Laboratory staff heat small samples in closed tubes, often for hours and often unattended. They need a digital dry block heater for the bench: no water bath to top up, both temperature and remaining time in view, and a clear lid against draughts. Most users own drilled heat blocks, which must fit. Others have odd tubes and vials that fit no block, and these must be heated dry too. Spills of water and ethanol are normal.

This is a middle-priced product: cost matters, but not before safety. The maker is a small laboratory-instrument firm. It assembles by hand with ordinary tools and simple jigs, and has no budget for progressive press tools.

| Need | Target or limit |
|---|---|
| Volume | 2,400 a year |
| Size, lid shut | 240 wide, 320 deep, 130 mm high at most |
| Lid opening | under a shelf at 240 mm; nothing reaches past the back |
| Mass without blocks | 3.6 kg at most |
| Heat blocks | two, each 95 x 76 x 51 mm and up to 1 kg |
| Tubes under the shut lid | up to 70 mm long |
| Range | 5 °C above the room to 150 °C |
| Control | within 0.5 °C to 90 °C, 1 °C above |
| Warm-up, 20 to 150 °C, two blocks | 35 min at most |
| Timed runs | up to 72 h |
| Control failure | heat off below 200 °C, and off until serviced |
| Case away from the well | 60 °C at most |
| Spill | 50 ml on deck or panel reaches no live part |
| Lid | 4 N at most; stays where it is left |
| Connections | 230 V through an IEC C14 inlet; probe with 3.5 mm plug |
| Safety | IEC 61010-1 and 61010-2-010 |

---

**What the blocks and the clock demand**

Two blocks side by side cover 152 x 95 mm and weigh 2 kg. With a hand pressing tubes in, the well's floor carries about 25 N. That is light; heat is the harder load. Blocks, plate and backing come to about 2.5 kg of aluminium, so 130 K takes 2.5 x 900 x 130 = 293 kJ. A 150 W heater that loses 10 W on average needs 35 min, which leaves no margin. 200 W needs 26 min. At 230 V that is a 265 ohm element drawing 0.87 A.

**Panel in front, well behind**

A panel beside the well would keep the heater shallow. But the insulated well is 182 x 162 mm. A 69 mm panel and two 3.2 mm walls bring its width to 257 mm, over the 240 allowed. With the well turned a quarter they make 237 mm, which leaves under 3 mm for wires and fixings. So the panel goes in front, sloped 21° towards the user. The case is 210 mm wide, and 290 mm deep with the mains rocker.

The well's floor lies 33.5 mm above the bench. The lid's ceiling is at 113.8 mm, which leaves room for tubes, and its top is at 116 mm.

**A well that hangs**

The hot plate could stand on the steel base. Four steel pillars, 5.5 mm across flats and 14.5 mm long, would then conduct up to 50 x 0.000105 x 130 / 0.0145 = 47 W into it, nearly a quarter of the heater. I hang the plate instead from a moulded collar, which forms the well's walls and is screwed under the deck by four ears.

The collar is PPS with 40% glass, since it touches a plate that a fault can take towards 190 °C. Each ear carries about 8 N, 16 mm out from the neck, on a section 13 x 2.5 mm: 8 x 16 / 13.5 = 9.5 MPa.

The bay is 153 x 96 mm at the floor and widens upwards. Blocks 152 mm long grow 0.45 mm on heating, which leaves 0.55 mm of the 1 mm of play for tolerances.

**Spreading the heat and reading it**

A flat 146 x 96 mm mica heater covers nearly the whole bay. Cartridge heaters would need a thicker plate and put the heat in lines. The plate is 7.5 mm aluminium 6061, faced on both sides. A 2.28 mm aluminium sheet clamps the heater under it with six screws in blind holes.

A platinum sensor enters the plate's left edge 29 mm deep. A solid-state relay switches the heater in bursts. Should the relay stick, a 170 °C cut-out with manual reset opens. A 192 °C one-shot fuse in the same circuit backs it up. Both sit on a ledge of the plate in front of the well.

Fibre board surrounds all this: a 6 mm pad on the base, and a routed jacket with side walls of at least 7.5 mm. Air enters by slots in the base and leaves by 67 holes of 3 mm in each flank and by slots in the rear.

**Tubes that fit no block**

A block drilled for every odd vial isn't practical. An aluminium tub of loose 6 mm aluminium beads drops into the same bay, and a tube is pressed in wherever it fits. The tub is die cast, with a faced floor for contact. Two stainless bails fold down round its ends and rise to lift it.

**Keeping spills from the mains**

The collar's rim and a silicone ring stand 1.5 mm above the deck as a kerb. The ring's fin is nearly 0.5 mm larger than its gap. What passes it falls into a gutter on the collar's flange, and leaves by a spout over a hole in the base on the left. The mains wires run on the right. A second gasket, 2 mm silicone squeezed to 1.6 mm, seals collar to plate.

On the panel an unbroken clear film covers keys, lamps and displays. Only the knob's shaft comes through, inside a 4 mm ring that stands up within the knob.

The side vents lie level with the power board, so water running down a flank could reach the mains there. A hood of 0.75 mm flame-retardant polycarbonate, 74 mm wide and 18 mm high, covers the board's mains side. The board's own screws hold it by four feet. Outside it the board carries only the 5 V link to the panel. Front and rear stay open for air and for the leads, which plug in from behind.

**A lid that stays put**

A loose lid would need a place on the bench while hot, and a plain hinge drops the lid from half open. Friction hinges avoid both. The 2.2 mm polycarbonate lid weighs about 0.1 kg with its centre 63 mm from the axis: 62 N mm.

In each hinge a spring of 50 N/mm, shortened 1.6 mm, presses two bronze washers with 80 N. Four washers give 4 x 80 x 0.2 x 2.8 = 180 N mm. At half that friction coefficient the lid still stays. The shoulder screw bottoms in its barrel, so the fitter's torque cannot change the spring's length. The lid opens 100° and stops on the hinge blocks.

**Case and base**

A case folded from 1.2 mm steel has about 0.095 m² of skin and weighs 0.9 kg, against 0.36 kg in 3.2 mm plastic. It would take the heater to 3.7 kg. One moulding also brings the bosses, vents, board ribs and knob ring with it. The material is flame-retardant polycarbonate, because the deck beside the well gets too hot for ABS.

The base is 1.52 mm galvanised steel, bent up at the rear to hold the sockets. It gives the supply's earth one metal part to bond to.

**How the pieces are made at 2,400 a year**

- Housing, lid, collar and knob repay injection moulds. They need draft and cored bosses, and the housing needs slides for its vents.
- The base is punched on a turret with stock tools, then bent, so it needs no press die of its own.
- Tub and hinge blocks are die cast. Handles are cut from strip, laser-marked and bent. Barrels are turned and welded to punched leaves.
- Films, the hot-surface label and the flat gasket are die cut; the deck gasket is compression moulded. The board's hood is die cut too, then folded along scores.
- Bought: heater, sensor, cut-out, fuse, inlet with switch, probe socket, encoder, key switches, displays, beads, feet, pillars, inserts and screws.

**Order of assembly**

1. Melt the inserts into the housing. Slide the panel board into its ribs and screw it down.
2. Build the well on its plate: sensor, cut-outs, heater, gasket, jacket, collar. Screw it under the deck, press in the deck gasket and fit the pillars.
3. Fit feet, earths, pad, power board with its hood, and sockets to the base.
4. With the housing upside down, stand the base on its front edge, connect the leads, close it and screw it on.
5. Add films, hot-surface label, knob, hinges and lid, then the filled tub.

**Check against the brief**

- Volume: the processes above suit 2,400 a year, about 10 a working day, but the hand assembly has yet to be timed. Cost isn't worked out; that needs prices for moulds and parts before release.
- Size shut: 210 x 290 x 116 mm; met.
- Lid opening: about 211 mm at the top of its swing, and 13 mm short of the case's back when open; met.
- Mass: 3.2 kg with 350 g of beads; met with that fill. A tub brim-full of beads brings it to about 4 kg. That misses the 3.6 kg, which allows about 750 g of beads. The buyer must be asked whether beads count; if so, the tub has to be made shallower or its fill limited.
- Blocks: 1 mm of play at the tightest level, 0.55 mm when hot; met at nominal size. The tolerances of the moulded collar and of users' blocks still have to be added up.
- Tubes: the lid's ceiling is 77.8 mm above the tub's floor and 80.3 mm above the plate. So 70 mm tubes fit with up to 7 mm of beads, or 10 mm of block, under them; met within that.
- Range and control: to be tested. The sensor reads the plate under the left block, not the sample.
- Warm-up: 26 min by the sum; to be tested.
- Timed runs: four digits have room for 99 h 59 min; the controller's software is to be tested.
- Control failure: cut-out at 170 °C with manual reset; overshoot to be tested.
- Case: I estimate 45 to 50 °C; to be tested.
- Spill: to be tested. The spout drips past the insulated earth wire and probe lead before it reaches the drain, and the side vents lie level with the power board. So the test must also send water down both flanks, to try the board's hood. How warm the board runs under it has to be measured. Ethanol is open too: its vapour may reach switching contacts and the hot plate, and the liquid can craze stressed polycarbonate. The risk of ignition has to be worked out, and housing and lid tried with ethanol under load.
- Lid: (180 + 62) / 120 = 2 N at the front edge, and it stays at every angle; met.
- Connections: C14 inlet and 3.5 mm socket; met.
- Safety standards: to be tested.

The weakest spot is the deck's edge beside the well. I estimate close to 100 °C there in use and over 120 °C if only the one-shot fuse acts. A yellow label with the hot-surface symbol, 20 mm wide, therefore lies on the deck in front of the well, in view with the lid open or shut. The polycarbonate needs a fault test. The lid's own temperature over a 150 °C well also needs measuring. The handles get as hot as the beads, so the tub is lifted cool or with gloves. Gloves get forgotten, and a separate lifter can be too. So the hot-surface symbol has to be laser-marked on the handles' finger tabs as well, where a label would not last; the model doesn't show it yet. A safe hold on a hot tub is still missed: before release the heater needs such a lifter, which the model lacks. It has to be worked out how it catches both raised handles, keeps a brim-full tub of about 1.4 kg level and stays cool in the hand; then it must be tried on a hot one.

design.py (build123d, millimetres) builds the pieces and their assembly, and ends with product, the parts list, where each made piece names the folder of its shop programs. Its other words: bodies: what moves as one, the first standing still; joins: how the copies of a body hold; joints: a tree, each at 0 in the pose drawn; after: joints that move first; holds_by: the pair that keeps a setting, or hand, or load; loose: taken away before the rest moves; stops: copies that meet at the end of a range; followers: pushed along until they touch; springs: their two ends; cables: drawn only; order: each copy with the way it comes from, and how far; show: about six seconds of the product at work; pushed: stays until it is moved on; bends: pressed aside as the other moves; in_place: wound, tied or threaded where it sits; carries: the load of its use; yearly: how many are made in a year; spec: the ratings, loads, sizes and flows of such a product. Part 1 of 2:

FILE: design.py
"""Digital dry block heater, two-block size, 200 W, to 150 C, with its bead tub."""
import math
import random

from build123d import *


# Housing
WIDTH, REAR, DECK, NOSE = 210, 290, 82, 53
FLOOR = 10  # the housing's rim, on its feet
WALL, DRAFT, CORE_DRAFT = 3.2, 1, 0.5
SLOPE, CHIN = 21, 16  # the panel from level, the face under the nose from upright
NOSE_R, CREASE_R, REAR_R, EDGE_R = 8, 4, 6, 1.5
VENT_AT, VENT_D, VENT_STEP, VENT_RINGS = (50, 41), 3, 5.5, (1, 6, 14, 20, 26)
BAY_TOP = 59  # the rear is open to here, for the base's socket panel
LIP = 1.5  # the wall outside the base's rebate
MARK, MARK_AT, MARK_T = 22, (0, 90), 0.1  # hot-surface label on the deck, in front of the lid
INSERT_D, INSERT_L, INSERT_HOLE, BOSS_D, CLEAR_M3 = 4, 5, 6.5, 7.6, 3.4  # heat-set inserts and screws, M3
WASHER, SPRING_WASHER, TAG_T, NUT_H = 0.5, 0.9, 0.8, 3.2  # thin washers, DIN 127 M4, ring terminal, ISO 4032 M4

# Panel: x, and the distance up the slope from the nose
OVERLAY, OVERLAY_AT, OVERLAY_T, MEMBRANE_T = (202, 69), (0, 42.5), 0.1, 0.1
WINDOW, WINDOW_R, WINDOWS = (48, 18), 3, [(-54, 56), (4, 56)]
KEYS = [(x, 29) for x, _ in WINDOWS]
KEY_OPENING, KEY_PLAY, SWITCH_H = 24, 0.1, 13  # tactile switch 6 x 6 x 13
LAMP_D, LAMPS = 3, [(-84, 61), (-84, 51)]
KNOB_AT, KNOB_D, KNOB_H, KNOB_GAP, KNOB_RIBS = (76, 29), 30, 9.5, 1.2, 60
DISPLAY, DISPLAY_H, DISPLAY_LIFT, DIGIT_PITCH = (50.3, 19), 8, 4.5, 12.7  # four digits of 0.56 inch
ENCODER_H, SHAFT_D, SHAFT_FLAT, SHAFT_L, FLAT_L, BUSH_D, BUSH_L = 6.5, 6, 4.5, 15, 7, 7, 5  # 11 mm encoder
HUB_D, HUB_L, HUB_GRIP, KNOB_RING = 9, 6, 0.05, (0.4, 3)
DAM_D, DAM_WALL, DAM_H = 18, 1.6, 4  # a ring that stands up inside the knob and turns spills aside
PCB, PANEL_BOARD, PANEL_BOARD_AT = 1.6, (180, 60), (-2, 44)
POST_D, POST_CORE = 8.4, 2.2
PANEL_SCREWS = [(-86, 70), (58, 70), (76, 56)]
HOOKS, HOOK_T, HOOK_LAP, BOARD_SLIDE = (-68, -43, -10, 18, 76), 1.8, 1.2, 1.5  # slotted ribs, into which the board's lower edge slides
DISPLAY_PINS = [((k - 2.5) * 2.54, v) for k in range(6) for v in (-7.62, 7.62)]
KEY_PINS = [(x, v) for x in (-3.25, 3.25) for v in (-2.25, 2.25)]
LAMP_PINS = [(-1.27, 0), (1.27, 0)]
ENCODER_PINS, ENCODER_LUGS = [(-2.5, -7.5), (0, -7.5), (2.5, -7.5), (-2.5, 7), (2.5, 7)], [(-5.6, 0), (5.6, 0)]

# Well: x and y from its middle, z from the top of the heating plate
WELL_Y = 166
WELL, WELL_R, WELL_DEPTH = (153, 96), 0.8, 50
COLLAR_WALL, FLANGE_TOP, FLANGE_T = 2.6, 37, 2.5
NECK, NECK_R = (WELL[0] + 5, WELL[1] + 5), WELL_R + 2.5
KERB = 1.5  # collar and deck gasket stand over the deck, under the handles
GASKET_T, GASKET_W, SQUEEZE = 2, 4.5, 0.4
NECK_GAP, SEAL_LAP, SEAL_LEG, SEAL_SQUEEZE, FIN_T, FIN_DEPTHS = 1.8, 1.2, 0.9, 0.5, 0.6, (1.5, WALL + 0.1)
GUTTER_W, GUTTER_WALL, GUTTER_H, SPOUT_AT, SPOUT_W = 5.5, 1.5, 3, (-95, 14), 8
COLUMNS, COLUMN_FLOOR = [(x, y) for x in (-52, 52) for y in (-60, 60)], 3
EARS = [(x, y) for x in (-95, 95) for y in (-30, 30)]
PLATE_W, PLATE_FRONT, PLATE_BACK, PLATE_SIDE, PLATE_T = 164, -75, 69, 110, 7.5
PLATE_BAY, LEAD_WAYS, LEAD_WAY_D = 60, (-17, 17), 10  # the plate is cut back at the inlet and notched for the leads
HEATER_T, HEATER_TAB, HEATER_LEADS, LEAD_DROP = 1.5, (18, 12), (-4, 4), 2.5
PAD_T, JACKET_H, JACKET_WALL, JACKET_GAP, JACKET_R, PLATE_ROOM, CUT_OUT_ROOM, DOOR_H, RESET_PORT = 6, 50, 7.5, 1.5, 6.5, 3, 28, 6, 6
BACKING, BACKING_T, BACKING_SCREWS = (146, 96), 2.28, [(x, y) for x in (-50, 0, 50) for y in (-25, 25)]
BLIND_THREAD, BLIND_HOLE = 4.5, 5.4
CUT_OUT_AT, CUT_OUT_PITCH, FUSE_AT, EARTH_AT = (0, -64), 24, (33, -60), (-38, -61)
CUT_OUT_SCREWS = [(CUT_OUT_AT[0] + s * CUT_OUT_PITCH / 2, CUT_OUT_AT[1]) for s in (-1, 1)]
SENSOR_BORE, SENSOR_DEPTH, SENSOR_THREAD = 3.3, 30, 8

# Tub, its folding handles and the beads
TUB, TUB_R, TUB_H, TUB_WALL, TUB_FLOOR = (151, 95), 4.5, 56.5, 1.8, 2.5
STRIP, HANDLE_H, HANDLE_R, HANDLE_GAP = 1.52, 4.5, 4, (1.5, 0.4)
PIVOT_X, PAD_GAP, RIVET_D, TAB_W, TAB_L = 37.5, 2.6, 2, 12, 8
BEAD_D, BEAD_T, BEAD_DEPTH = 6.2, 4.4, 14

# Lid and hinges: y and z from the hinge axis
LID, LID_H, LID_WALL, LID_R, LID_OPEN = (169.5, 114), 34, 2.2, 3, 100
LID_SCREW_Z, LID_SCREW_PITCH, LID_SCREW_D, LID_HOLE = 7.7, 8.5, 2.5, 3.5
NOTCH_H, PROBE_NOTCH = 3.6, (-74, 4)  # the back rim is notched for the leaves and the probe's lead
AXIS_BEHIND, AXIS_H, BARREL_D, BARREL_L, LEAF_TOP = 63.5, 6.5, 9, 16, 11.5
BLOCK_X, BLOCK_L, BLOCK_TAIL, BLOCK_SCREW_Y, BLOCK_SCREW_PITCH, BLOCK_SINK = 58, 18, 12.5, 8.3, 8, 3
PIN_D, PIN_L, PIN_HEAD, PIN_THREAD, PIN_HOLE, PIN_SINK, HINGE_GAP = 4, 20, 7, 4.5, 4.1, 3.5, 0.7  # shoulder screw 4 x 20, M3
SPRING_D, SPRING_WIRE, SPRING_COILS, SPRING_FREE, SPRING_L, SPRING_BORE = 6.7, 1.2, 2.5, 9.1, 7.5, 7  # 80 N in each hinge
BARREL_THREAD, BARREL_HOLE, BARREL_EDGE = 10, 12, 0.3

# Base
SHEET, BASE_FRONT, BASE_BACK, SOCKET_Y, SOCKET_W, SOCKET_TOP = 1.52, 14.2, 281, 285, 200, 64
BASE_W, SEAT_D, SEAT_H, PILLAR = WIDTH - 2 * LIP - 0.8, 10, 4, 50
BASE_SCREWS = [(x, y) for x in (-89, 89) for y in (92, 248)]
FEET, FOOT_SEAT, FOOT_COLLAR = [(x, y) for x in (-88, 88) for y in (30, 272)], 2.8, 1.3
SLOT, SLOTS = (20, 3), [(x, 48 + 7 * k) for x in (-72, 72) for k in range(5)]
REAR_SLOTS = [(x, z) for x in (-76, -48, 48, 76) for z in (45, 52)]  # the warm air round the well leaves here
BRIDGE, BRIDGES = (18, 4, 3), [(x, y) for x in (-96, 96) for y in (135, 210)]  # lanced for the harness's ties
INLET_AT, INLET_CUT, JACK_AT, JACK_HOLE, STUD_AT = (0, 33), (47.5, 27.5), (-70, 30), 6.2, (-46, 258)
POWER_BOARD, POWER_AT, STANDOFF = (100, 52), (10, 43), (4.2, 8)
POWER_SCREWS = [(x, y) for x in (-45, 45) for y in (-21, 21)]
HOOD, HOOD_FOOT, HOOD_T = (74, 18), 10, 0.75  # over the board's mains side; the link to the panel stays outside
INLET_TABS = [(-7, -15.5), (7, -15.5), (0, -11.5), (-4, 10.5), (-4, 17.5), (4, 10.5), (4, 17.5)]  # L, N, earth, switch in and out

# Inside the mains switch: from the rocker's pivot
ROCKER_AT, ROCKER_TILT, ROCKER_POCKET, ROCKER_HEEL, ROCKER_PIN = (0, 14, 2), 9, (19.2, 13), (8.2, 3), (2, 15)
STEM_D, STEM_L, STEM_SEAT, PLUNGER_D, PLUNGER_L = 4, 8, 0.5, 2.4, 5
COIL_D, COIL_WIRE, COIL_TURNS, COIL_FREE, COIL_RATE = 2.3, 0.3, 9, 8, 1.15  # the spring behind each plunger
BLADE, BLADE_TILT, BLADE_EAR_X, BLADE_EAR_H = (10, 4, 0.5), 10, 2.6, 4
POLES, FULCRUM_DROP, CONTACT_X, CONTACT_T = [(0, -3.5), (0, 3.5)], 11, 4, 0.8

# Inside the encoder: z from the foot of its bush
ENCODER_FLOOR, ENCODER_CEILING, KNOB_PUSH = -5, -1, 0.5
DETENTS, DETENT_R, DETENT_DEPTH, STAR_D, STAR_T = 20, 1.5, 0.15, 8, 2.5
DETENT_LEAF, DETENT_SPAN, DETENT_NOSE, DETENT_PRELOAD = (10.4, 3.5, 0.15), 9.5, 0.6, 0.2
DOME_D, DOME_T, DOME_RISE, DOME_PRELOAD, PIP_D = 10, 0.09, 0.31, 0.05, 2

# Where the harness meets the boards
MAINS_TERMINAL, HEATER_TERMINAL, TERMINAL_PITCH, POWER_LINK = (28, 20), (10, 20), 7.5, (-43, 4)
PANEL_LINK, SENSOR_PLUG, PROBE_PLUG = (-36, 19), (-86, 40), (-86, 29)
LOOP_R, LOOP_Z = 14, 41  # spare length in the leads between housing and base


def sin(angle): return math.sin(math.radians(angle))
def cos(angle): return math.cos(math.radians(angle))
def tan(angle): return math.tan(math.radians(angle))


UP, DOWN = (Align.CENTER, Align.CENTER, Align.MIN), (Align.CENTER, Align.CENTER, Align.MAX)
FLIP = Rot(180, 0, 0)
FILM = OVERLAY_T + MEMBRANE_T
BOARD_DROP = FILM + KEY_PLAY + SWITCH_H
SHAFT_END = ENCODER_H + SHAFT_L - BOARD_DROP - KNOB_GAP  # over the knob's skirt
PLATE_Z, PIVOT_Z, BARREL_R = DECK + KERB - WELL_DEPTH, TUB_H - STRIP - HANDLE_H / 2, BARREL_D / 2
PAD_TOP, DRAIN_AT = FLOOR + SHEET + PAD_T - PLATE_Z, (SPOUT_AT[0], WELL_Y + SPOUT_AT[1])
EARTH_STACK = [FLOOR + SHEET + k * (TAG_T + SPRING_WASHER + NUT_H) for k in (0, 1)]  # the supply's earth first, under a nut of its own
LID_RIM, LID_SHUT = -AXIS_H, LID_OPEN  # shut, the rim lies flat on the deck
LEAN = LID_OPEN - 90 - DRAFT  # the open lid's back wall lies on the tails of the hinge blocks
LID_BACK = (BARREL_R * cos(LEAN) + BLOCK_TAIL * sin(LEAN) + LID_RIM * sin(DRAFT)) / cos(DRAFT)
LID_REACH = LID_BACK + LID[1]
HANDLE_UP = math.degrees(math.atan2(TUB_H - PIVOT_Z, -PAD_GAP) - math.asin(HANDLE_H / 2 / math.hypot(TUB_H - PIVOT_Z, PAD_GAP)))
LEAF_X = BLOCK_X - BLOCK_L / 2 - HINGE_GAP - BARREL_L / 2
HEAD_X, SPRING_X = BLOCK_X + BLOCK_L / 2 - PIN_SINK + WASHER, BLOCK_X - BLOCK_L / 2 + PIN_SINK - WASHER
SPRING_SEAT = LEAF_X + BARREL_L / 2 - (SPRING_X - SPRING_L)
BARREL_SEAT = LEAF_X + BARREL_L / 2 - (HEAD_X - PIN_L)  # the shoulder is tightened on this floor; the spring alone sets the friction
AXIS_Y = WELL_Y + AXIS_BEHIND
BLOCK_SCREWS = [(s * BLOCK_X + k * BLOCK_SCREW_PITCH / 2, AXIS_Y + BLOCK_SCREW_Y) for s in (-1, 1) for k in (-1, 1)]
LID_SCREWS = [s * LEAF_X + k * LID_SCREW_PITCH / 2 for s in (-1, 1) for k in (-1, 1)]
PLUNGER_REACH = (FULCRUM_DROP * cos(BLADE_TILT) - BLADE[2] - (CONTACT_T + PLUNGER_D) / 2) / cos(ROCKER_TILT + BLADE_TILT) + PLUNGER_D / 2
COIL_L = STEM_SEAT + PLUNGER_REACH - PLUNGER_L
DETENT_Y = STAR_D / 2 - DETENT_DEPTH - DETENT_PRELOAD + DETENT_NOSE

PANEL = Location((0, 0, NOSE), (SLOPE, 0, 0))
BOARD = PANEL * Pos(0, 0, -BOARD_DROP)
BOARD_EDGE = BOARD * Pos(0, PANEL_BOARD_AT[1] - PANEL_BOARD[1] / 2)
HOOK_TIP = (BOARD_EDGE * Pos(0, 0, -PCB)).position + (0, HOOK_LAP, 0)
PLATE = Pos(0, WELL_Y, PLATE_Z)
AXIS = Pos(0, AXIS_Y, DECK + AXIS_H)
OPEN = AXIS * Rot(-LID_OPEN, 0, 0)
BACK_WALL = Pos(0, -LID_BACK, LID_RIM) * Rot(DRAFT - 90, 0, 0) * Pos(0, LID_RIM - LID_SCREW_Z, 0)  # outside of the lid, at its screws
POWER = Pos(*POWER_AT, FLOOR + STANDOFF[1])
INLET = Location(Plane((INLET_AT[0], SOCKET_Y, INLET_AT[1]), x_dir=(0, 0, 1), z_dir=(0, 1, 0)))
ROCKER, FULCRUM = INLET * Location(ROCKER_AT, (0, -ROCKER_TILT, 0)), INLET * Pos(ROCKER_AT) * Pos(0, 0, -FULCRUM_DROP)
ENCODER_SEAT = BOARD * Pos(*KNOB_AT, ENCODER_H)
JACK = Location((JACK_AT[0], SOCKET_Y - SHEET, JACK_AT[1]), (-90, 0, 0))
SENSOR = Location((-PLATE_W / 2, 0, -PLATE_T / 2), (0, -90, 0))


def round_neck(out):
    """The outline that lies so far outside the collar's neck."""
    with BuildSketch() as outline:
        RectangleRounded(NECK[0] + 2 * out, NECK[1] + 2 * out, NECK_R + out)
    return outline.sketch


def case(inset=0):
    """The housing's outer body, or the room inside it."""
    below = -2 * WALL
    with BuildPart() as body:
        with BuildSketch(Plane.YZ) as side:
            Polygon((0, NOSE), ((NOSE - below) * tan(CHIN), below), (REAR + (FLOOR - below) * tan(DRAFT), below),
                    (REAR - (DECK - FLOOR) * tan(DRAFT), DECK), ((DECK - NOSE) / tan(SLOPE), DECK), align=None)
            offset(amount=-inset, kind=Kind.INTERSECTION, mode=Mode.REPLACE if inset else Mode.PRIVATE)
            for k, radius in enumerate((NOSE_R, CREASE_R, REAR_R)):
                corners = side.vertices().filter_by_position(Axis.Y, FLOOR, DECK + 1).sort_by(Axis.X)
                fillet(corners[2 * k], radius - inset)
        extrude(amount=WIDTH, both=True)
        for s in (-1, 1):
            split(bisect_by=Plane((s * (WIDTH / 2 - inset), 0, FLOOR), z_dir=(s, 0, tan(DRAFT))), keep=Keep.BOTTOM)
        flanks = body.faces().sort_by(Axis.X)
        fillet((flanks[0].edges() + flanks[-1].edges()).filter_by_position(Axis.Z, FLOOR, DECK + 1), max(EDGE_R - inset, 0.8))
        split(bisect_by=Plane.XY.offset(FLOOR))
    return body.part


def vent_holes():
    with BuildPart() as holes:
        with BuildSketch(Plane.YZ.offset(WIDTH / 2 - 2 * WALL)):
            with Locations(VENT_AT):
                for ring, count in enumerate(VENT_RINGS):
                    with PolarLocations(ring * VENT_STEP, count, start_angle=90):
                        Circle(VENT_D / 2)
        extrude(amount=3 * WALL)
        mirror(about=Plane.YZ)  # the left field
    return holes.part


def overlay_recess():
    with BuildPart() as recess:
        with BuildSketch(Plane(PANEL)):
            with Locations(OVERLAY_AT):
                RectangleRounded(OVERLAY[0] + 0.6, OVERLAY[1] + 0.6, WINDOW_R + 0.3)
        extrude(amount=FILM, both=True)
    return recess.part


def hinge_holes():
    with BuildPart() as holes:
        with Locations(*[(x, y, DECK) for x, y in BLOCK_SCREWS]):
            Cylinder(INSERT_D / 2, INSERT_HOLE, align=DOWN)
    return holes.part


def knob_dam():
    """Drawn along the mould's pull and cut off parallel to the panel."""
    with BuildPart() as dam:
        with BuildSketch(Plane((PANEL * Pos(*KNOB_AT, DAM_H / 2)).position - (0, 0, DAM_D / 2))):
            Circle(DAM_D / 2)
            Circle(DAM_D / 2 - DAM_WALL - 0.3, mode=Mode.SUBTRACT)
        extrude(amount=DAM_D, taper=DRAFT)
        split(bisect_by=Plane(PANEL).offset(-FILM))
        split(bisect_by=Plane(PANEL).offset(DAM_H), keep=Keep.BOTTOM)
    return dam.part


def panel_posts():
    """Cored bosses for the panel board, likewise."""
    with BuildPart() as posts:
        with BuildSketch(*[Plane((BOARD * Pos(*at, INSERT_L / 2)).position - (0, 0, INSERT_L)) for at in PANEL_SCREWS]):
            Circle(POST_D / 2)
            Circle(POST_CORE / 2, mode=Mode.SUBTRACT)
        extrude(amount=BOARD_DROP + INSERT_L, taper=-CORE_DRAFT)
        split(bisect_by=Plane(BOARD))
        split(bisect_by=Plane(PANEL).offset(-WALL / 2), keep=Keep.BOTTOM)
    return posts.part


def board_hooks():
    """They bear the push on keys and knob; their slots open along the lifter's way."""
    throat, mouth = ((BOARD_EDGE * Pos(0, v, 0.1)).position for v in (-0.5, 5))
    with BuildPart() as hooks:
        with BuildSketch(Plane.XZ):
            with Locations(*[(x, HOOK_TIP.Z - 5) for x in HOOKS]):
                Rectangle(HOOK_T, DECK - NOSE, align=(Align.CENTER, Align.MIN))
        extrude(amount=-HOOK_TIP.Y, taper=CORE_DRAFT)
        add(case(WALL - 0.5), mode=Mode.INTERSECT)
        with BuildSketch(Plane.YZ):
            Polygon((throat.Y, HOOK_TIP.Z), (mouth.Y, HOOK_TIP.Z), (mouth.Y, mouth.Z), (throat.Y, throat.Z), align=None)
        extrude(amount=WIDTH, both=True, mode=Mode.SUBTRACT)
    return hooks.part


def housing_moulding():
    ceiling, seat, flange = DECK - WALL, FLOOR + SHEET + SEAT_H + PILLAR, PLATE_Z + FLANGE_TOP
    ears = [(x, WELL_Y + y) for x, y in EARS]
    with BuildPart() as housing:
        add(case())
        add(case(WALL), mode=Mode.SUBTRACT)
        with BuildSketch(Plane.XY.offset(FLOOR)):  # rebate for the base
            with Locations((0, BASE_FRONT - 0.4)):
                Rectangle(WIDTH - 2 * LIP, BASE_BACK - BASE_FRONT + 0.8, align=(Align.CENTER, Align.MIN))
        extrude(amount=SHEET, mode=Mode.SUBTRACT)
        with BuildSketch(Plane.XZ.offset(-REAR)):
            with Locations((0, FLOOR)):
                Trapezoid(WIDTH - 2 * WALL, BAY_TOP - FLOOR, 90 - DRAFT, align=(Align.CENTER, Align.MIN))
        extrude(amount=2 * WALL, mode=Mode.SUBTRACT)
        with BuildSketch(Plane.XY.offset(seat)):  # bosses for the base's pillars, tied to the walls
            with Locations(*BASE_SCREWS):
                Circle(BOSS_D / 2)
            with Locations(*[(math.copysign(WIDTH / 2 - 8, x), y) for x, y in BASE_SCREWS]):
                Rectangle(11, 1.4)
        extrude(amount=ceiling - seat + 0.5, taper=-DRAFT)
        with Locations(*[(x, y, seat) for x, y in BASE_SCREWS]):
            Cone(INSERT_D / 2, INSERT_D / 2 - 0.12, ceiling - seat, align=UP, mode=Mode.SUBTRACT)
        with BuildSketch(Plane.XY.offset(flange)):  # bosses for the collar
            with Locations(*ears):
                Circle(BOSS_D / 2)
        extrude(amount=ceiling - flange, taper=-DRAFT)
        with Locations(*[(x, y, flange) for x, y in ears]):
            Cone(INSERT_D / 2, INSERT_D / 2 - 0.08, ceiling - flange, align=UP, mode=Mode.SUBTRACT)
        with BuildSketch(Plane.XY.offset(ceiling)):  # pads under the hinges, so that their holes are blind
            with Locations(*[(s * BLOCK_X, AXIS_Y + BLOCK_SCREW_Y) for s in (-1, 1)]):
                SlotCenterToCenter(BLOCK_SCREW_PITCH, 8)
        extrude(amount=WALL - INSERT_HOLE - 2, taper=DRAFT)
        with BuildSketch(Plane.XY.offset(ceiling)):  # a rib from wall to wall stiffens the deck there
            with Locations((0, AXIS_Y + BLOCK_SCREW_Y)):
                Rectangle(WIDTH - 2 * WALL, 1.8)
        extrude(amount=-2.5 * WALL, taper=DRAFT)
        add(hinge_holes(), mode=Mode.SUBTRACT)
        with BuildSketch(Plane.XY.offset(DECK)):  # the well's opening; the gasket keeps the collar's heat off the deck
            with Locations((0, WELL_Y)):
                add(round_neck(NECK_GAP))
        extrude(amount=-WALL, taper=-DRAFT, mode=Mode.SUBTRACT)
        add([panel_posts(), board_hooks()])
        with BuildSketch(Plane(PANEL).offset(-WALL / 2)):  # openings under the overlay, along the mould's pull
            with Locations(*KEYS):
                Circle(KEY_OPENING / 2)
            with Locations((0, BOARD_SLIDE / 2)):
                with Locations(*WINDOWS):
                    RectangleRounded(DISPLAY[0] + 1, DISPLAY[1] + 2 + BOARD_SLIDE, 0.5)
                with Locations(*LAMPS):
                    SlotOverall(LAMP_D + 2 + BOARD_SLIDE, LAMP_D + 1.5, rotation=90)
                with Locations(KNOB_AT):
                    Circle((BUSH_D + 2 + BOARD_SLIDE) / 2)
        extrude(amount=WALL, dir=(0, 0, 1), both=True, mode=Mode.SUBTRACT)
        add(overlay_recess(), mode=Mode.SUBTRACT)
        add(knob_dam())
        add(vent_holes(), mode=Mode.SUBTRACT)
    return housing.part


def make_housing():
    with BuildPart() as housing:
        add(housing_moulding())
        with Locations(BOARD), Locations(*PANEL_SCREWS):  # drilled square to the panel, for inserts
            Cylinder(INSERT_D / 2, INSERT_HOLE, align=UP, mode=Mode.SUBTRACT)
            with Locations((0, 0, INSERT_HOLE)):
                Cone(INSERT_D / 2, 0, 0.3 * INSERT_D, align=UP, mode=Mode.SUBTRACT)
    return housing.part


def make_base():
    """Steel floor with a rear flange for the sockets."""
    bend = SOCKET_Y - 2 * SHEET
    with BuildPart() as base:
        with BuildSketch(Plane.YZ):
            with BuildLine():
                FilletPolyline((BASE_FRONT, 0), (SOCKET_Y, 0), (SOCKET_Y, SOCKET_TOP - FLOOR), radius=2 * SHEET)
                FilletPolyline((BASE_FRONT, SHEET), (bend + SHEET, SHEET), (bend + SHEET, SOCKET_TOP - FLOOR), radius=SHEET)
                Line((BASE_FRONT, 0), (BASE_FRONT, SHEET))
                Line((SOCKET_Y, SOCKET_TOP - FLOOR), (bend + SHEET, SOCKET_TOP - FLOOR))
            make_face()
        extrude(amount=SOCKET_W / 2, both=True)
        with Locations((0, BASE_FRONT, 0)):
            Box(BASE_W, BASE_BACK - BASE_FRONT, SHEET, align=(Align.CENTER, Align.MIN, Align.MIN))
        with Locations(*BASE_SCREWS):  # embossed seats
            with Locations((0, 0, SHEET)):
                Cone(SEAT_D / 2 + SEAT_H, SEAT_D / 2, SEAT_H, align=UP)
            Cone(SEAT_D / 2 + SEAT_H, SEAT_D / 2, SEAT_H, align=UP, mode=Mode.SUBTRACT)
            Hole(CLEAR_M3 / 2 + 0.2)
        with Locations(*FEET):  # tapped collars, M3
            Cylinder((3 + SHEET) / 2, SHEET + FOOT_COLLAR, align=UP)
            Hole(1.5)
        for z, mode in ((SHEET, Mode.ADD), (0, Mode.SUBTRACT)):
            with BuildSketch(*[Plane.YZ.offset(x).shift_origin((x, y, z)) for x, y in BRIDGES]):
                Trapezoid(BRIDGE[0], BRIDGE[2], 45, align=(Align.CENTER, Align.MIN))
            extrude(amount=BRIDGE[1] / 2, both=True, mode=mode)
        with BuildSketch():
            with Locations(DRAIN_AT):
                Circle(JACK_HOLE / 2)
            with Locations(*SLOTS):
                SlotOverall(*SLOT)
            with Locations(*[(POWER_AT[0] + x, POWER_AT[1] + y) for x, y in POWER_SCREWS]):
                Circle(STANDOFF[0] / 2)
            with Locations(STUD_AT):
                Circle(2)
        extrude(amount=SHEET, mode=Mode.SUBTRACT)
        with BuildSketch(Plane.XZ.offset(-SOCKET_Y)):
            with Locations((INLET_AT[0], INLET_AT[1] - FLOOR)):
                Rectangle(*INLET_CUT)  # IEC C14 inlet with switch and fuse
            with Locations((JACK_AT[0], JACK_AT[1] - FLOOR)):
                Circle(JACK_HOLE / 2)
            with Locations(*[(x, z - FLOOR) for x, z in REAR_SLOTS]):
                SlotOverall(*SLOT)
        extrude(amount=SHEET, mode=Mode.SUBTRACT)
    return base.part


def film(thickness):
    with BuildPart() as sheet:
        with BuildSketch():
            with Locations(OVERLAY_AT):
                RectangleRounded(*OVERLAY, WINDOW_R)
            with Locations(KNOB_AT):
                Circle(DAM_D / 2 + 2, mode=Mode.SUBTRACT)
        extrude(amount=thickness)
    return sheet.part


def make_membrane():
    """The panel's clear face, unbroken over keys, windows and lamps."""
    return film(MEMBRANE_T)


def make_overlay():
    """The white layer under the membrane; the keys are printed on it, and it spans their openings."""
    with BuildPart() as overlay:
        add(film(OVERLAY_T))
        with BuildSketch():
            with Locations(*WINDOWS):
                RectangleRounded(*WINDOW, WINDOW_R)
            with Locations(*LAMPS):
                Circle(LAMP_D / 2 + 0.2)
        extrude(amount=OVERLAY_T, mode=Mode.SUBTRACT)
    return overlay.part


def make_hot_mark():
    """Label for the deck; the hot-surface symbol is printed on it."""
    rise = MARK * sin(60) / 3
    with BuildPart() as mark:
        with BuildSketch() as outline:
            Polygon((-MARK / 2, -rise), (MARK / 2, -rise), (0, 2 * rise), align=None)
            fillet(outline.vertices(), 1.5)
        extrude(amount=MARK_T)
    return mark.part


def make_knob():
    with BuildPart() as knob:
        Cone(KNOB_D / 2, KNOB_D / 2 - KNOB_H * tan(2), KNOB_H, align=UP)
        chamfer(knob.edges().sort_by(Axis.Z)[-1], 1)
        with PolarLocations(KNOB_D / 2 + 0.05, KNOB_RIBS, start_angle=180 / KNOB_RIBS):
            Cone(0.25, 0.55, 2 * KNOB_H + 1, rotation=(0, -2, 0), mode=Mode.SUBTRACT)
        with BuildSketch():  # cored out round the hub
            Circle(KNOB_D / 2 - 2.2)
        extrude(amount=SHAFT_END, taper=2, mode=Mode.SUBTRACT)
        mouth = Plane.XY.offset(SHAFT_END - HUB_L)
        with BuildSketch(mouth):
            Circle(HUB_D / 2)
        extrude(amount=HUB_L, taper=-CORE_DRAFT)
        with BuildSketch(mouth):  # straight bore for the 6 mm D shaft, with a lead-in
            Circle((SHAFT_D - HUB_GRIP) / 2)
            with Locations((0, SHAFT_FLAT - (SHAFT_D + HUB_GRIP) / 2)):
                Rectangle(SHAFT_D, 2, align=(Align.CENTER, Align.MIN), mode=Mode.SUBTRACT)
        extrude(amount=HUB_L, mode=Mode.SUBTRACT)
        chamfer(knob.faces().filter_by(Plane.XY).sort_by(Axis.Z)[1].inner_wires()[0].edges(), 0.4)
        with BuildSketch(mouth):  # slit, so that the spring ring closes the hub on the shaft
            Rectangle(HUB_D + 2, 1.1)
        extrude(amount=HUB_L, taper=CORE_DRAFT, mode=Mode.SUBTRACT)
    return knob.part


def make_panel_board():
    """Controller, displays, keys and encoder."""
    with BuildPart() as board:
        with BuildSketch():
            with Locations(PANEL_BOARD_AT):
                RectangleRounded(*PANEL_BOARD, 2)
            with Locations(*PANEL_SCREWS):
                Circle(1.6, mode=Mode.SUBTRACT)
            for places, pins in ((WINDOWS, DISPLAY_PINS), (KEYS, KEY_PINS), (LAMPS, LAMP_PINS), ([KNOB_AT], ENCODER_PINS)):
                with Locations(*places), Locations(*pins):
                    Circle(0.5, mode=Mode.SUBTRACT)
            with Locations(KNOB_AT), Locations(*ENCODER_LUGS):
                SlotOverall(2.8, 1.5, rotation=90, mode=Mode.SUBTRACT)
        extrude(amount=PCB)
    return board.part


def make_power_board():
    """5 V supply and heater switch."""
    with BuildPart() as board:
        with BuildSketch():
            RectangleRounded(*POWER_BOARD, 2)
            with Locations(*POWER_SCREWS):
                Circle(1.6, mode=Mode.SUBTRACT)
        extrude(amount=PCB)
    return board.part


def make_board_hood():
    """Scored and folded sheet that keeps water off the mains; its front and rear are open for air and leads."""
    (width, height), depth = HOOD, POWER_BOARD[1]
    with BuildPart() as hood:
        with GridLocations(0, depth - HOOD_FOOT, 1, 2):  # feet under the board's screws
            Box(POWER_BOARD[0] - 1, HOOD_FOOT, HOOD_T, align=UP)
        Box(width, depth, height, align=UP)
        Box(width - 2 * HOOD_T, 2 * depth, height - HOOD_T, align=UP, mode=Mode.SUBTRACT)
        with Locations(*POWER_SCREWS):
            Hole(CLEAR_M3 / 2)
    return hood.part


def gutter(inset=0):
    """Catches what may pass the deck gasket, and sheds it over the base's drain, far from the mains."""
    with BuildSketch() as outline:
        add(round_neck(GUTTER_W - inset))
        with Locations((SPOUT_AT[0] - inset, SPOUT_AT[1])):
            Rectangle(2 * SPOUT_W, SPOUT_W - 2 * inset, align=(Align.MIN, Align.CENTER))
    return outline.sketch


def make_collar():
    under, end = FLANGE_TOP - FLANGE_T, GASKET_T - SQUEEZE
    with BuildPart() as collar:
        with BuildSketch(Plane.XY.offset(end)):
            RectangleRounded(WELL[0] + 2 * COLLAR_WALL, WELL[1] + 2 * COLLAR_WALL, WELL_R + COLLAR_WALL)
        extrude(amount=under - end, taper=-CORE_DRAFT)
        with BuildSketch(Plane.XY.offset(GASKET_T + 1)):  # ribs to the columns
            with Locations(*[(x, math.copysign(WELL[1] / 2 + 5, y)) for x, y in COLUMNS]):
                Rectangle(1.2, 8)
        extrude(amount=under - GASKET_T - 1, taper=-CORE_DRAFT)
        with BuildSketch():  # columns that stand on the plate and set the gasket's squeeze
            with Locations(*COLUMNS):
                Circle(5)
        extrude(amount=under, taper=-CORE_DRAFT)
        with BuildSketch(Plane.XY.offset(under)):  # flange and ears
            add(gutter())
            for x, y in COLUMNS[1::2]:
                with Locations((x, 0)):
                    SlotCenterToCenter(2 * y, 13, rotation=90)
            for x, y in EARS[2:]:
                with Locations((0, y)):
                    RectangleRounded(2 * x + 9, 13, 4)
            with Locations(*EARS):
                Circle(CLEAR_M3 / 2 + 0.2, mode=Mode.SUBTRACT)
        extrude(amount=FLANGE_T)
        with BuildSketch(Plane.XY.offset(FLANGE_TOP)):
            add(gutter())
            add(gutter(GUTTER_WALL), mode=Mode.SUBTRACT)
        extrude(amount=GUTTER_H, taper=DRAFT)
        with BuildSketch(Plane.XY.offset(WELL_DEPTH)):
            add(round_neck(0))
        extrude(amount=FLANGE_TOP - WELL_DEPTH, taper=-CORE_DRAFT)
        with BuildSketch():
            RectangleRounded(*WELL, WELL_R)
        extrude(amount=WELL_DEPTH, taper=-CORE_DRAFT, mode=Mode.SUBTRACT)
        chamfer(collar.faces().sort_by(Axis.Z)[-1].inner_wires()[0].edges(), 0.8)
        with BuildSketch(Plane.XY.offset(COLUMN_FLOOR)):
            with Locations(*COLUMNS):
                Circle(3.3)
        extrude(amount=FLANGE_TOP, taper=-CORE_DRAFT, mode=Mode.SUBTRACT)
        with Locations(*COLUMNS):
            Cylinder(CLEAR_M3 / 2 + 0.2, COLUMN_FLOOR, align=UP, mode=Mode.SUBTRACT)
    return collar.part


def make_well_gasket():
    """Set back from the well, so that it doesn't bulge in; its eyes go over the collar's columns."""
    inside, radius = (WELL[0] + 0.6, WELL[1] + 0.6), WELL_R + 0.3
    with BuildPart() as ring:
        with BuildSketch():
            RectangleRounded(inside[0] + 2 * GASKET_W, inside[1] + 2 * GASKET_W, radius + GASKET_W)
            for x, y in COLUMNS[1::2]:
                with Locations((x, 0)):
                    SlotCenterToCenter(2 * y, 17, rotation=90)
            with Locations(*COLUMNS):
                Circle(5.1, mode=Mode.SUBTRACT)
            RectangleRounded(*inside, radius, mode=Mode.SUBTRACT)
        extrude(amount=GASKET_T)
    return ring.part


def make_deck_gasket():
    """Endless ring, pressed in from above: its cap covers the joint round the collar, one fin seals on the deck's edge, one catches under it."""
    with BuildPart() as ring:
        extrude(round_neck(NECK_GAP + SEAL_LAP), amount=KERB)
        fillet(ring.edges().group_by(Axis.Z)[-1], KERB - 0.3)
        extrude(round_neck(SEAL_LEG), amount=-FIN_DEPTHS[-1] - 2)
        for depth in FIN_DEPTHS:
            extrude(Pos(0, 0, -depth) * round_neck(NECK_GAP + SEAL_SQUEEZE), amount=-FIN_T)
        extrude(round_neck(0), amount=2 * WALL, both=True, mode=Mode.SUBTRACT)
    return ring.part


def plate_outline(out=0):
    half, side, bay = PLATE_W / 2, PLATE_SIDE / 2, PLATE_BAY / 2
    right = [(half + side + PLATE_FRONT, PLATE_FRONT), (half, -side), (half, side), (half + side - PLATE_BACK, PLATE_BACK),
             (bay + PLATE_BACK - side, PLATE_BACK), (bay, side)]
    with BuildSketch() as outline:
        Polygon(*right, *[(-x, y) for x, y in reversed(right)], align=None)
        if out:
            offset(amount=out, kind=Kind.INTERSECTION)
        fillet(outline.vertices(), 5 + out)
    return outline.sketch


def plate_blank():
    with BuildSketch() as blank:
        add(plate_outline())
        with Locations(*[(x, PLATE_FRONT) for x in LEAD_WAYS]):
            RectangleRounded(LEAD_WAY_D, LEAD_WAY_D, 3, mode=Mode.SUBTRACT)
    return blank.sketch


def make_heating_plate():
    """The well's floor, with a ledge in front for the cut-outs; no hole comes through over the heater."""
    with BuildPart() as plate:
        extrude(plate_blank(), amount=-PLATE_T)
        with Locations(*COLUMNS, *CUT_OUT_SCREWS, FUSE_AT):
            Hole(1.5)  # M3
        with Locations(EARTH_AT):
            Hole(2)  # M4
        with Locations(*[Pos(*at, -PLATE_T) * FLIP for at in BACKING_SCREWS]):
            Hole(1.25, BLIND_HOLE)
            Hole(1.5, BLIND_THREAD)  # M3
        with Locations(SENSOR):
            Hole(SENSOR_BORE / 2, SENSOR_DEPTH)
            Hole(2, SENSOR_THREAD)  # M4
    return plate.part


def backing(hole, thickness):
    with BuildPart() as sheet:
        with BuildSketch():
            RectangleRounded(*BACKING, 6)
            with Locations(*BACKING_SCREWS):
                Circle(hole / 2, mode=Mode.SUBTRACT)
        extrude(amount=thickness)
    return sheet.part


def make_backing_plate():
    return backing(CLEAR_M3 + 0.2, BACKING_T)  # it clamps the heater to the plate


def make_insulation():
    """Shuts the jacket from below, and shields the base and the bench."""
    with BuildPart() as pad:
        extrude(plate_outline(JACKET_GAP + JACKET_WALL), amount=PAD_T)
    return pad.part


def jacket_opening():
    with BuildSketch() as opening:
        RectangleRounded(NECK[0] + 2 * JACKET_GAP + 1, NECK[1] + 2 * JACKET_GAP + 1, JACKET_R)
        for x, y in COLUMNS[1::2]:
            with Locations((x, 0)):
                SlotCenterToCenter(2 * y, 2 * JACKET_R, rotation=90)
    return opening.sketch


def cut_out_room():
    with BuildSketch() as room:
        with Locations((0, PLATE_FRONT - JACKET_GAP)):
            RectangleRounded(2 * (COLUMNS[-1][0] + JACKET_R), 32, JACKET_R, align=(Align.CENTER, Align.MIN))
    return room.sketch


def make_jacket():
    """Hood of bio-soluble fibre board round collar, plate and cut-outs, from the pad to the collar's flange."""
    floor = Plane.XY.offset(PAD_TOP)
    with BuildPart() as jacket:
        extrude(floor * plate_outline(JACKET_GAP + JACKET_WALL), amount=JACKET_H)
        for room, top in ((jacket_opening(), PAD_TOP + JACKET_H), (plate_outline(JACKET_GAP), PLATE_ROOM), (cut_out_room(), CUT_OUT_ROOM)):
            extrude(floor * room, amount=top - PAD_TOP, mode=Mode.SUBTRACT)
        with Locations(*[(x, PLATE_FRONT, PAD_TOP) for x in LEAD_WAYS]):  # doors for the leads
            Box(2 * JACKET_R, 3 * JACKET_WALL, DOOR_H, align=UP, mode=Mode.SUBTRACT)
        with Locations((-PLATE_W / 2, 0, PAD_TOP)):  # and for the sensor
            Box(3 * JACKET_WALL, 2 * JACKET_R, PLATE_ROOM - PAD_TOP, align=UP, mode=Mode.SUBTRACT)
        with Locations(CUT_OUT_AT):
            Hole(RESET_PORT / 2)
    return jacket.part


def tub_room():
    with BuildPart() as room:
        with BuildSketch(Plane.XY.offset(TUB_H)):
            RectangleRounded(TUB[0] - 2 * TUB_WALL, TUB[1] - 2 * TUB_WALL, TUB_R - TUB_WALL)
        extrude(amount=TUB_FLOOR - TUB_H, taper=DRAFT)
        fillet(room.faces().sort_by(Axis.Z)[0].edges(), 1.5)
    return room.part


def tub_casting(allowance=0):
    with BuildPart() as tub:
        with BuildSketch(Plane.XY.offset(TUB_H)):
            RectangleRounded(*TUB, TUB_R)
        extrude(amount=-TUB_H - allowance, taper=DRAFT)
        chamfer(tub.faces().sort_by(Axis.Z)[0].edges(), 1 + allowance)
        with BuildSketch(Plane.XY.offset(TUB_H)):  # pads between the handles, which stop them upright
            Rectangle(2 * (PIVOT_X - PAD_GAP), TUB[1] + 2 * (HANDLE_GAP[1] + STRIP))
        extrude(amount=-STRIP - HANDLE_H, taper=DRAFT)
        add(tub_room(), mode=Mode.SUBTRACT)
    return tub.part


def make_tub():
    with BuildPart() as tub:
        add(tub_casting())
        with Locations(*[(s * PIVOT_X, 0, PIVOT_Z) for s in (-1, 1)]):
            Cylinder(RIVET_D / 2, 2 * TUB[1], rotation=(90, 0, 0), mode=Mode.SUBTRACT)
    return tub.part


def make_handle():
    """A folding bail about its pivots; its finger tab lies on the tub's rim."""
    reach, half = TUB[0] / 2 + HANDLE_GAP[0] - PIVOT_X, TUB[1] / 2 + HANDLE_GAP[1]
    top = HANDLE_H / 2
    with BuildPart() as handle:
        with BuildSketch():
            RectangleRounded(2 * (reach + STRIP), 2 * (half + STRIP), HANDLE_R + STRIP)
            RectangleRounded(2 * reach, 2 * half, HANDLE_R, mode=Mode.SUBTRACT)
        extrude(amount=top, both=True)
        with BuildSketch(Plane.XZ):
            with Locations((reach, 0)):
                SlotCenterToCenter(2 * reach, HANDLE_H)
            Circle(RIVET_D / 2 + 0.3, mode=Mode.SUBTRACT)
        extrude(amount=TUB[1], both=True, mode=Mode.INTERSECT)
        with BuildSketch(Plane.XZ):
            with Locations((reach - STRIP, top)):
                Circle(2 * STRIP)
                Circle(STRIP, mode=Mode.SUBTRACT)
                Rectangle(TAB_L, TAB_L, align=Align.MIN, mode=Mode.INTERSECT)
            with Locations((reach - STRIP, top + STRIP)):
                Rectangle(TAB_L - 2 * STRIP, STRIP, align=(Align.MAX, Align.MIN))
        extrude(amount=TAB_W / 2, both=True)
    return handle.part


def make_beads():
    chance, level = random.Random(1), TUB_FLOOR + BEAD_DEPTH
    stray = lambda most: chance.uniform(-most, most)
    with BuildPart() as bead:
        with BuildSketch(Plane.XZ):
            Ellipse(BEAD_D / 2, BEAD_T / 2)
            split(bisect_by=Plane.YZ)
        revolve()
    shapes = [bead.part, bead.part, Sphere(BEAD_D / 2 - 0.3)]
    heap = [Location((x + stray(0.9), y + stray(0.9), level + 1.1 + stray(0.8)), (stray(70), stray(70), 0)) * chance.choice(shapes)
            for row in range(16) for k in range(22) for x, y in [((k - 10.75 + row % 2 / 2) * 6.4, (row - 7.5) * 5.4)]]
    with BuildPart() as beads:
        add(tub_room())
        split(bisect_by=Plane.XY.offset(level), keep=Keep.BOTTOM)
        add(heap)
    return beads.part


def lid_body(inset=0):
    with BuildPart() as body:
        with BuildSketch(Plane.XY.offset(LID_RIM)):
            with Locations((0, -LID_BACK - LID[1] / 2)):
                RectangleRounded(LID[0] - 2 * inset, LID[1] - 2 * inset, LID_R + 1 - inset)
        extrude(amount=LID_H - inset, taper=DRAFT)
        fillet(body.faces().sort_by(Axis.Z)[-1].edges(), LID_R - inset)
    return body.part


def lid_notches():
    with BuildPart() as notches:
        with BuildSketch(Plane.XZ.offset(LID_BACK)):
            for x, width in ((-LEAF_X, BARREL_L + 1.5), (LEAF_X, BARREL_L + 1.5), PROBE_NOTCH):
                with Locations((x, LID_RIM)):
                    Trapezoid(width, NOTCH_H, 85, align=(Align.CENTER, Align.MIN))
        extrude(amount=2 * LID_WALL, both=True)
        fillet(notches.edges().filter_by(Axis.Y).group_by(Axis.Z)[-1], 0.8)
    return notches.part


def make_lid():
    with BuildPart() as lid:
        add(lid_body())
        add(lid_body(LID_WALL), mode=Mode.SUBTRACT)
        add(lid_notches(), mode=Mode.SUBTRACT)
        with Locations(*[(x, -LID_BACK, LID_SCREW_Z) for x in LID_SCREWS]):
            Cylinder(LID_HOLE / 2, 4 * LID_WALL, rotation=(90, 0, 0), mode=Mode.SUBTRACT)
    return lid.part


def make_hinge_block():
    """Alike at both ends, for either side: one recess takes the pivot screw's head, the other the spring."""
    lean = (AXIS_H + BARREL_R) * tan(DRAFT)
    with BuildPart() as block:
        with BuildSketch(Plane.YZ):
            Polygon((-BARREL_R - lean, -AXIS_H), (BLOCK_TAIL + lean, -AXIS_H), (BLOCK_TAIL, BARREL_R), (-2, BARREL_R), (-BARREL_R, 2), align=None)
        extrude(amount=BLOCK_L / 2, both=True)
        with Locations(*[(s * BLOCK_SCREW_PITCH / 2, BLOCK_SCREW_Y, BARREL_R - BLOCK_SINK) for s in (-1, 1)]):
            Cone(3, 3.1, BLOCK_SINK, align=UP, mode=Mode.SUBTRACT)
            Cone(CLEAR_M3 / 2, CLEAR_M3 / 2 + 0.25, AXIS_H + BARREL_R - BLOCK_SINK, align=DOWN, mode=Mode.SUBTRACT)
        with Locations(*[Location((s * BLOCK_L / 2, 0, 0), (0, s * 90, 0)) for s in (-1, 1)]):
            Cone(PIN_HEAD / 2 + 0.1, PIN_HEAD / 2 + 0.25, PIN_SINK, align=DOWN, mode=Mode.SUBTRACT)
            Hole(PIN_HOLE / 2)
    return block.part


def leaf_corner():
    """Where the leaf's foot, under the barrel, meets its leg, inside the lid's back wall."""
    return -LID_BACK - LID_WALL + (LID_RIM + BARREL_R) * tan(DRAFT), -BARREL_R


def make_hinge_leaf():
    y, z = leaf_corner()
    with BuildPart() as leaf:
        with BuildSketch(Plane.YZ):
            with BuildLine():
                inner = FilletPolyline((1, z), (y, z), (y - (LEAF_TOP - z) * tan(DRAFT), LEAF_TOP), radius=STRIP)
                offset(amount=STRIP, side=Side.LEFT)
            make_face()
        extrude(amount=BARREL_L / 2, both=True)
        with Locations(BACK_WALL), Locations(*[(s * LID_SCREW_PITCH / 2, 0) for s in (-1, 1)]):
            Hole(LID_SCREW_D / 2, 2 * LID_WALL)  # M2.5, right through the leaf
    return leaf.part


def make_hinge_barrel():
    with BuildPart() as barrel:
        Cylinder(BARREL_R, BARREL_L, align=DOWN)
        chamfer(barrel.edges().filter_by(GeomType.CIRCLE), BARREL_EDGE)
        Hole(1.25, BARREL_HOLE)
        Hole(1.5, BARREL_THREAD)  # M3
        Hole(PIN_HOLE / 2, BARREL_SEAT)  # flat seat for the screw's shoulder
        Hole(SPRING_BORE / 2, SPRING_SEAT)
    return barrel.part


def make_friction_spring():
    return turned((SPRING_D, 0, SPRING_L), bore=SPRING_D - 2 * SPRING_WIRE)


# Bought parts

def turned(*steps, bore=0):
    """A round standard part from (diameter, from z, to z) steps."""
    with BuildPart() as part:
        for d, z0, z1 in steps:
            with Locations((0, 0, z0)):
                Cylinder(d / 2, z1 - z0, align=UP)
        if bore:
            Hole(bore / 2)
    return part.part


def pan_screw(d, length, head, height):
    with BuildPart() as screw:
        add(turned((d, -length, 0), (head, 0, height)))
        fillet(screw.edges().sort_by(Axis.Z)[-1], 0.55 * height)
        with Locations((0, 0, height)):
            for angle in (0, 90):
                Box(0.5 * head, 0.12 * head, height, rotation=(0, 0, angle), mode=Mode.SUBTRACT)
    return screw.part

def nut(flats, d, height):
    with BuildPart() as part:
        with BuildSketch():
            RegularPolygon(flats / 2, 6, major_radius=False)
            Circle(d / 2, mode=Mode.SUBTRACT)
        extrude(amount=height)
    return part.part


def make_pillar():
    with BuildPart() as pillar:
        add(nut(5.5, 3, PILLAR))
        add(turned((3, 6, PILLAR + 6)))
    return pillar.part


def make_lid_screw():
    with BuildPart() as screw:
        add(turned((LID_SCREW_D, -3.9, 0), (6, 0, WASHER), (4.8, WASHER, 1.1), (4.7, 1.1, 2.5)))
        fillet(screw.edges().sort_by(Axis.Z)[-1], 1.2)
        with BuildSketch(Plane.XY.offset(2.5)):
            RegularPolygon(0.75, 6, major_radius=False)
        extrude(amount=-1, mode=Mode.SUBTRACT)
    return screw.part


def make_pivot_screw():
    with BuildPart() as screw:
        add(turned((3, -PIN_L - PIN_THREAD, 0), (PIN_D - 0.02, -PIN_L, 0), (PIN_HEAD, 0, 1.8)))
        chamfer(screw.edges().sort_by(Axis.Z)[-1], 0.3)
        with Locations((0, 0, 1.8)):
            Box(8, 0.8, 1.8, rotation=(0, 0, 35), mode=Mode.SUBTRACT)
    return screw.part


def make_rivet():
    shoulder = HANDLE_GAP[1] + STRIP + 0.4
    return turned((3, -TUB_WALL - 0.5, -TUB_WALL - 0.07), (RIVET_D, -TUB_WALL - 0.1, 0), (RIVET_D + 0.4, 0, shoulder), (3.6, shoulder, shoulder + 0.5))


def make_foot():
    with BuildPart() as foot:
        Cone(6.25, 7.5, FLOOR, align=UP)
        Hole(1.65)
        Cylinder(3.4, FLOOR - FOOT_SEAT, align=UP, mode=Mode.SUBTRACT)
    return foot.part


def segments(clock):
    with BuildSketch() as digits:
        with GridLocations(DIGIT_PITCH, 0, 4, 1):
            with Locations(*[(v * tan(8), v) for v in (-6.4, 0, 6.4)]):
                SlotOverall(5.2, 1.3)
            with Locations(*[(x + v * tan(8), v) for x in (-3.3, 3.3) for v in (-3.2, 3.2)]):
                SlotOverall(5.6, 1.3, rotation=82)
        colon, points = [(v * tan(8), v) for v in (-2.6, 2.6)], [((k - 1.5) * DIGIT_PITCH + 4.2, -6.4) for k in range(4)]
        with Locations(*(colon if clock else points)):
            Circle(0.7)
    return digits.sketch


def make_display_segments(clock=False):
    with BuildPart() as light:
        with Locations((0, 0, DISPLAY_LIFT + DISPLAY_H - 1)):
            Box(DISPLAY[0] - 2, DISPLAY[1] - 2, 1, align=DOWN)
            add(extrude(segments(clock), amount=1, mode=Mode.PRIVATE))
    return light.part


def make_display(clock=False):
    with BuildPart() as display:
        with Locations((0, 0, DISPLAY_LIFT)):
            Box(*DISPLAY, DISPLAY_H, align=UP)
        with GridLocations(0, 6 * 2.54, 1, 2):
            Box(6 * 2.54, 2.54, DISPLAY_LIFT, align=UP)
        with Locations(*DISPLAY_PINS):
            Cylinder(0.25, 6)
        add(make_display_segments(clock), mode=Mode.SUBTRACT)
    return display.part


def make_lamp():
    with BuildPart() as lamp:
        add(turned((LAMP_D + 1, 0, 8.5), (LAMP_D, 8.5, 12.8)))
        fillet(lamp.edges().sort_by(Axis.Z)[-1], 1)
        with Locations(*LAMP_PINS):
            Box(0.5, 0.5, 3, align=DOWN)
    return lamp.part


def make_key_switch():
    with BuildPart() as switch:
        Box(6, 6, 3.5, align=UP)
        with Locations(*KEY_PINS), Locations((0, 0, 1.3)):
            Box(0.6, 0.7, 4.8, align=DOWN)
        with Locations((0, 0, 3.5)):
            Hole(1.85, 1.3)
    return switch.part


def make_encoder():
    with BuildPart() as encoder:
        Box(11.2, 13.2, ENCODER_H, align=DOWN)
        chamfer(encoder.edges().filter_by(Axis.Z), 0.8)
        Box(12, 9, 1, align=DOWN)
        Box(12, 5, ENCODER_H - 1, align=DOWN)
        with Locations(*[(x, y, 2 - ENCODER_H) for x, y in ENCODER_LUGS]):
            Box(0.6, 2.1, 5, align=DOWN)
        with Locations(*[(x, y - math.copysign(1.3, y), 1.5 - ENCODER_H) for x, y in ENCODER_PINS]):
            Box(0.8, 3, 0.4)
        with Locations(*[(x, y, 1.7 - ENCODER_H) for x, y in ENCODER_PINS]):
            Box(0.8, 0.4, 5.2, align=DOWN)
        Cylinder(BUSH_D / 2, BUSH_L, align=UP)
        chamfer(encoder.edges().group_by(Axis.Z)[-1], 0.4)
        with Locations((0, 0, BUSH_L)):
            Hole(2.55, BUSH_L + 3)
        with Locations((0, 0, ENCODER_FLOOR)):  # room for star wheel and dome; the dome's middle lands on the sunk contact
            Cylinder(DOME_D / 2 + 0.05, ENCODER_CEILING - ENCODER_FLOOR, align=UP, mode=Mode.SUBTRACT)
            Cylinder(DOME_D / 2 - 0.3, KNOB_PUSH + DOME_PRELOAD - DOME_RISE, align=DOWN, mode=Mode.SUBTRACT)
        with BuildSketch(Plane.XY.offset(ENCODER_CEILING)):  # a ledge behind each end of the detent leaf
            with Locations((0, DETENT_Y)):
                Rectangle(DETENT_SPAN, 2)
                Rectangle(DETENT_LEAF[0] + 0.1, 2 * DETENT_LEAF[2], align=(Align.CENTER, Align.MAX))
        extrude(amount=-DETENT_LEAF[1], mode=Mode.SUBTRACT)
    return encoder.part


def make_encoder_shaft():
    with BuildPart() as shaft:
        add(turned((PIP_D, ENCODER_FLOOR + DOME_RISE + DOME_T - DOME_PRELOAD, 0), (5, ENCODER_CEILING, SHAFT_L), (SHAFT_D, BUSH_L + 0.55, SHAFT_L)))
        chamfer(shaft.edges().group_by(Axis.Z)[-1], 0.5)
        with Locations((0, SHAFT_FLAT - SHAFT_D / 2, SHAFT_L - FLAT_L)):
            Box(SHAFT_D, SHAFT_D, FLAT_L, align=(Align.CENTER, Align.MIN, Align.MIN), mode=Mode.SUBTRACT)
        with BuildSketch(Plane.XY.offset(ENCODER_CEILING)):
            Circle(STAR_D / 2)
            with PolarLocations(STAR_D / 2 - DETENT_DEPTH + DETENT_R, DETENTS):
                Circle(DETENT_R, mode=Mode.SUBTRACT)
        extrude(amount=-STAR_T)
    return shaft.part


def make_detent_leaf():
    """Drawn unbent: its nose reaches into the star wheel by its preload."""
    length, width, thickness = DETENT_LEAF
    with BuildPart() as leaf:
        with BuildSketch():
            Circle(DETENT_NOSE)
            split(bisect_by=Plane.XZ)
            Rectangle(length, thickness, align=(Align.CENTER, Align.MAX))
            Circle(DETENT_NOSE - thickness, mode=Mode.SUBTRACT)
        extrude(amount=-width)
    return leaf.part


def make_snap_dome():
    """Drawn free: the shaft's pip reaches into it by its preload and snaps it through, and it lifts the knob back."""
    with BuildPart() as dome:
        with BuildSketch(Plane.XZ):
            with BuildLine():
                under, over = [TangentArc((0, DOME_RISE + z), (DOME_D / 2, z), tangent=(1, 0)) for z in (0, DOME_T)]
                for end in (0, 1):
                    Line(under @ end, over @ end)
            make_face()
        revolve()
    return dome.part


def make_heater():
    with BuildPart() as heater:
        add(backing(CLEAR_M3 + 1, HEATER_T))
        with Locations((0, -(BACKING[1] + HEATER_TAB[1]) / 2)):  # the leads join on a cold tab, outside the clamp
            Box(*HEATER_TAB, HEATER_T, align=UP)
            with Locations(*[(x, -1) for x in HEATER_LEADS]):
                Box(5, HEATER_TAB[1] - 2, LEAD_DROP + 1.5, align=DOWN)
    return heater.part


def make_cut_out():
    with BuildPart() as cut_out:
        with BuildSketch():
            SlotCenterToCenter(CUT_OUT_PITCH, 8)
            Circle(9.7)
            with GridLocations(CUT_OUT_PITCH, 0, 2, 1):
                Circle(CLEAR_M3 / 2, mode=Mode.SUBTRACT)
        extrude(amount=0.9)
        Cylinder(7.5, 13, align=UP)
        Cylinder(1.5, 19, align=UP)  # reset button
        with GridLocations(12, 0, 2, 1):
            Box(0.8, 6.3, 22, align=UP)
    return cut_out.part


def make_thermal_fuse():
    with BuildPart() as fuse:
        with Locations((0, -2, 0)):
            Box(8, 12, 0.8, align=UP)
        Hole(CLEAR_M3 / 2)
        with Locations(Location((0, -8, 2.9), (0, 90, 0))):
            Cylinder(2.8, 14)
            Cylinder(1, 24)
    return fuse.part


def make_sensor():
    with BuildPart() as sensor:
        add(turned((SENSOR_BORE - 0.1, 1 - SENSOR_DEPTH, 0), (4, 2 - SENSOR_THREAD, 0), (3, 0, 7)))
        with BuildSketch():
            RegularPolygon(3.5, 6, major_radius=False)
        extrude(amount=3)
    return sensor.part
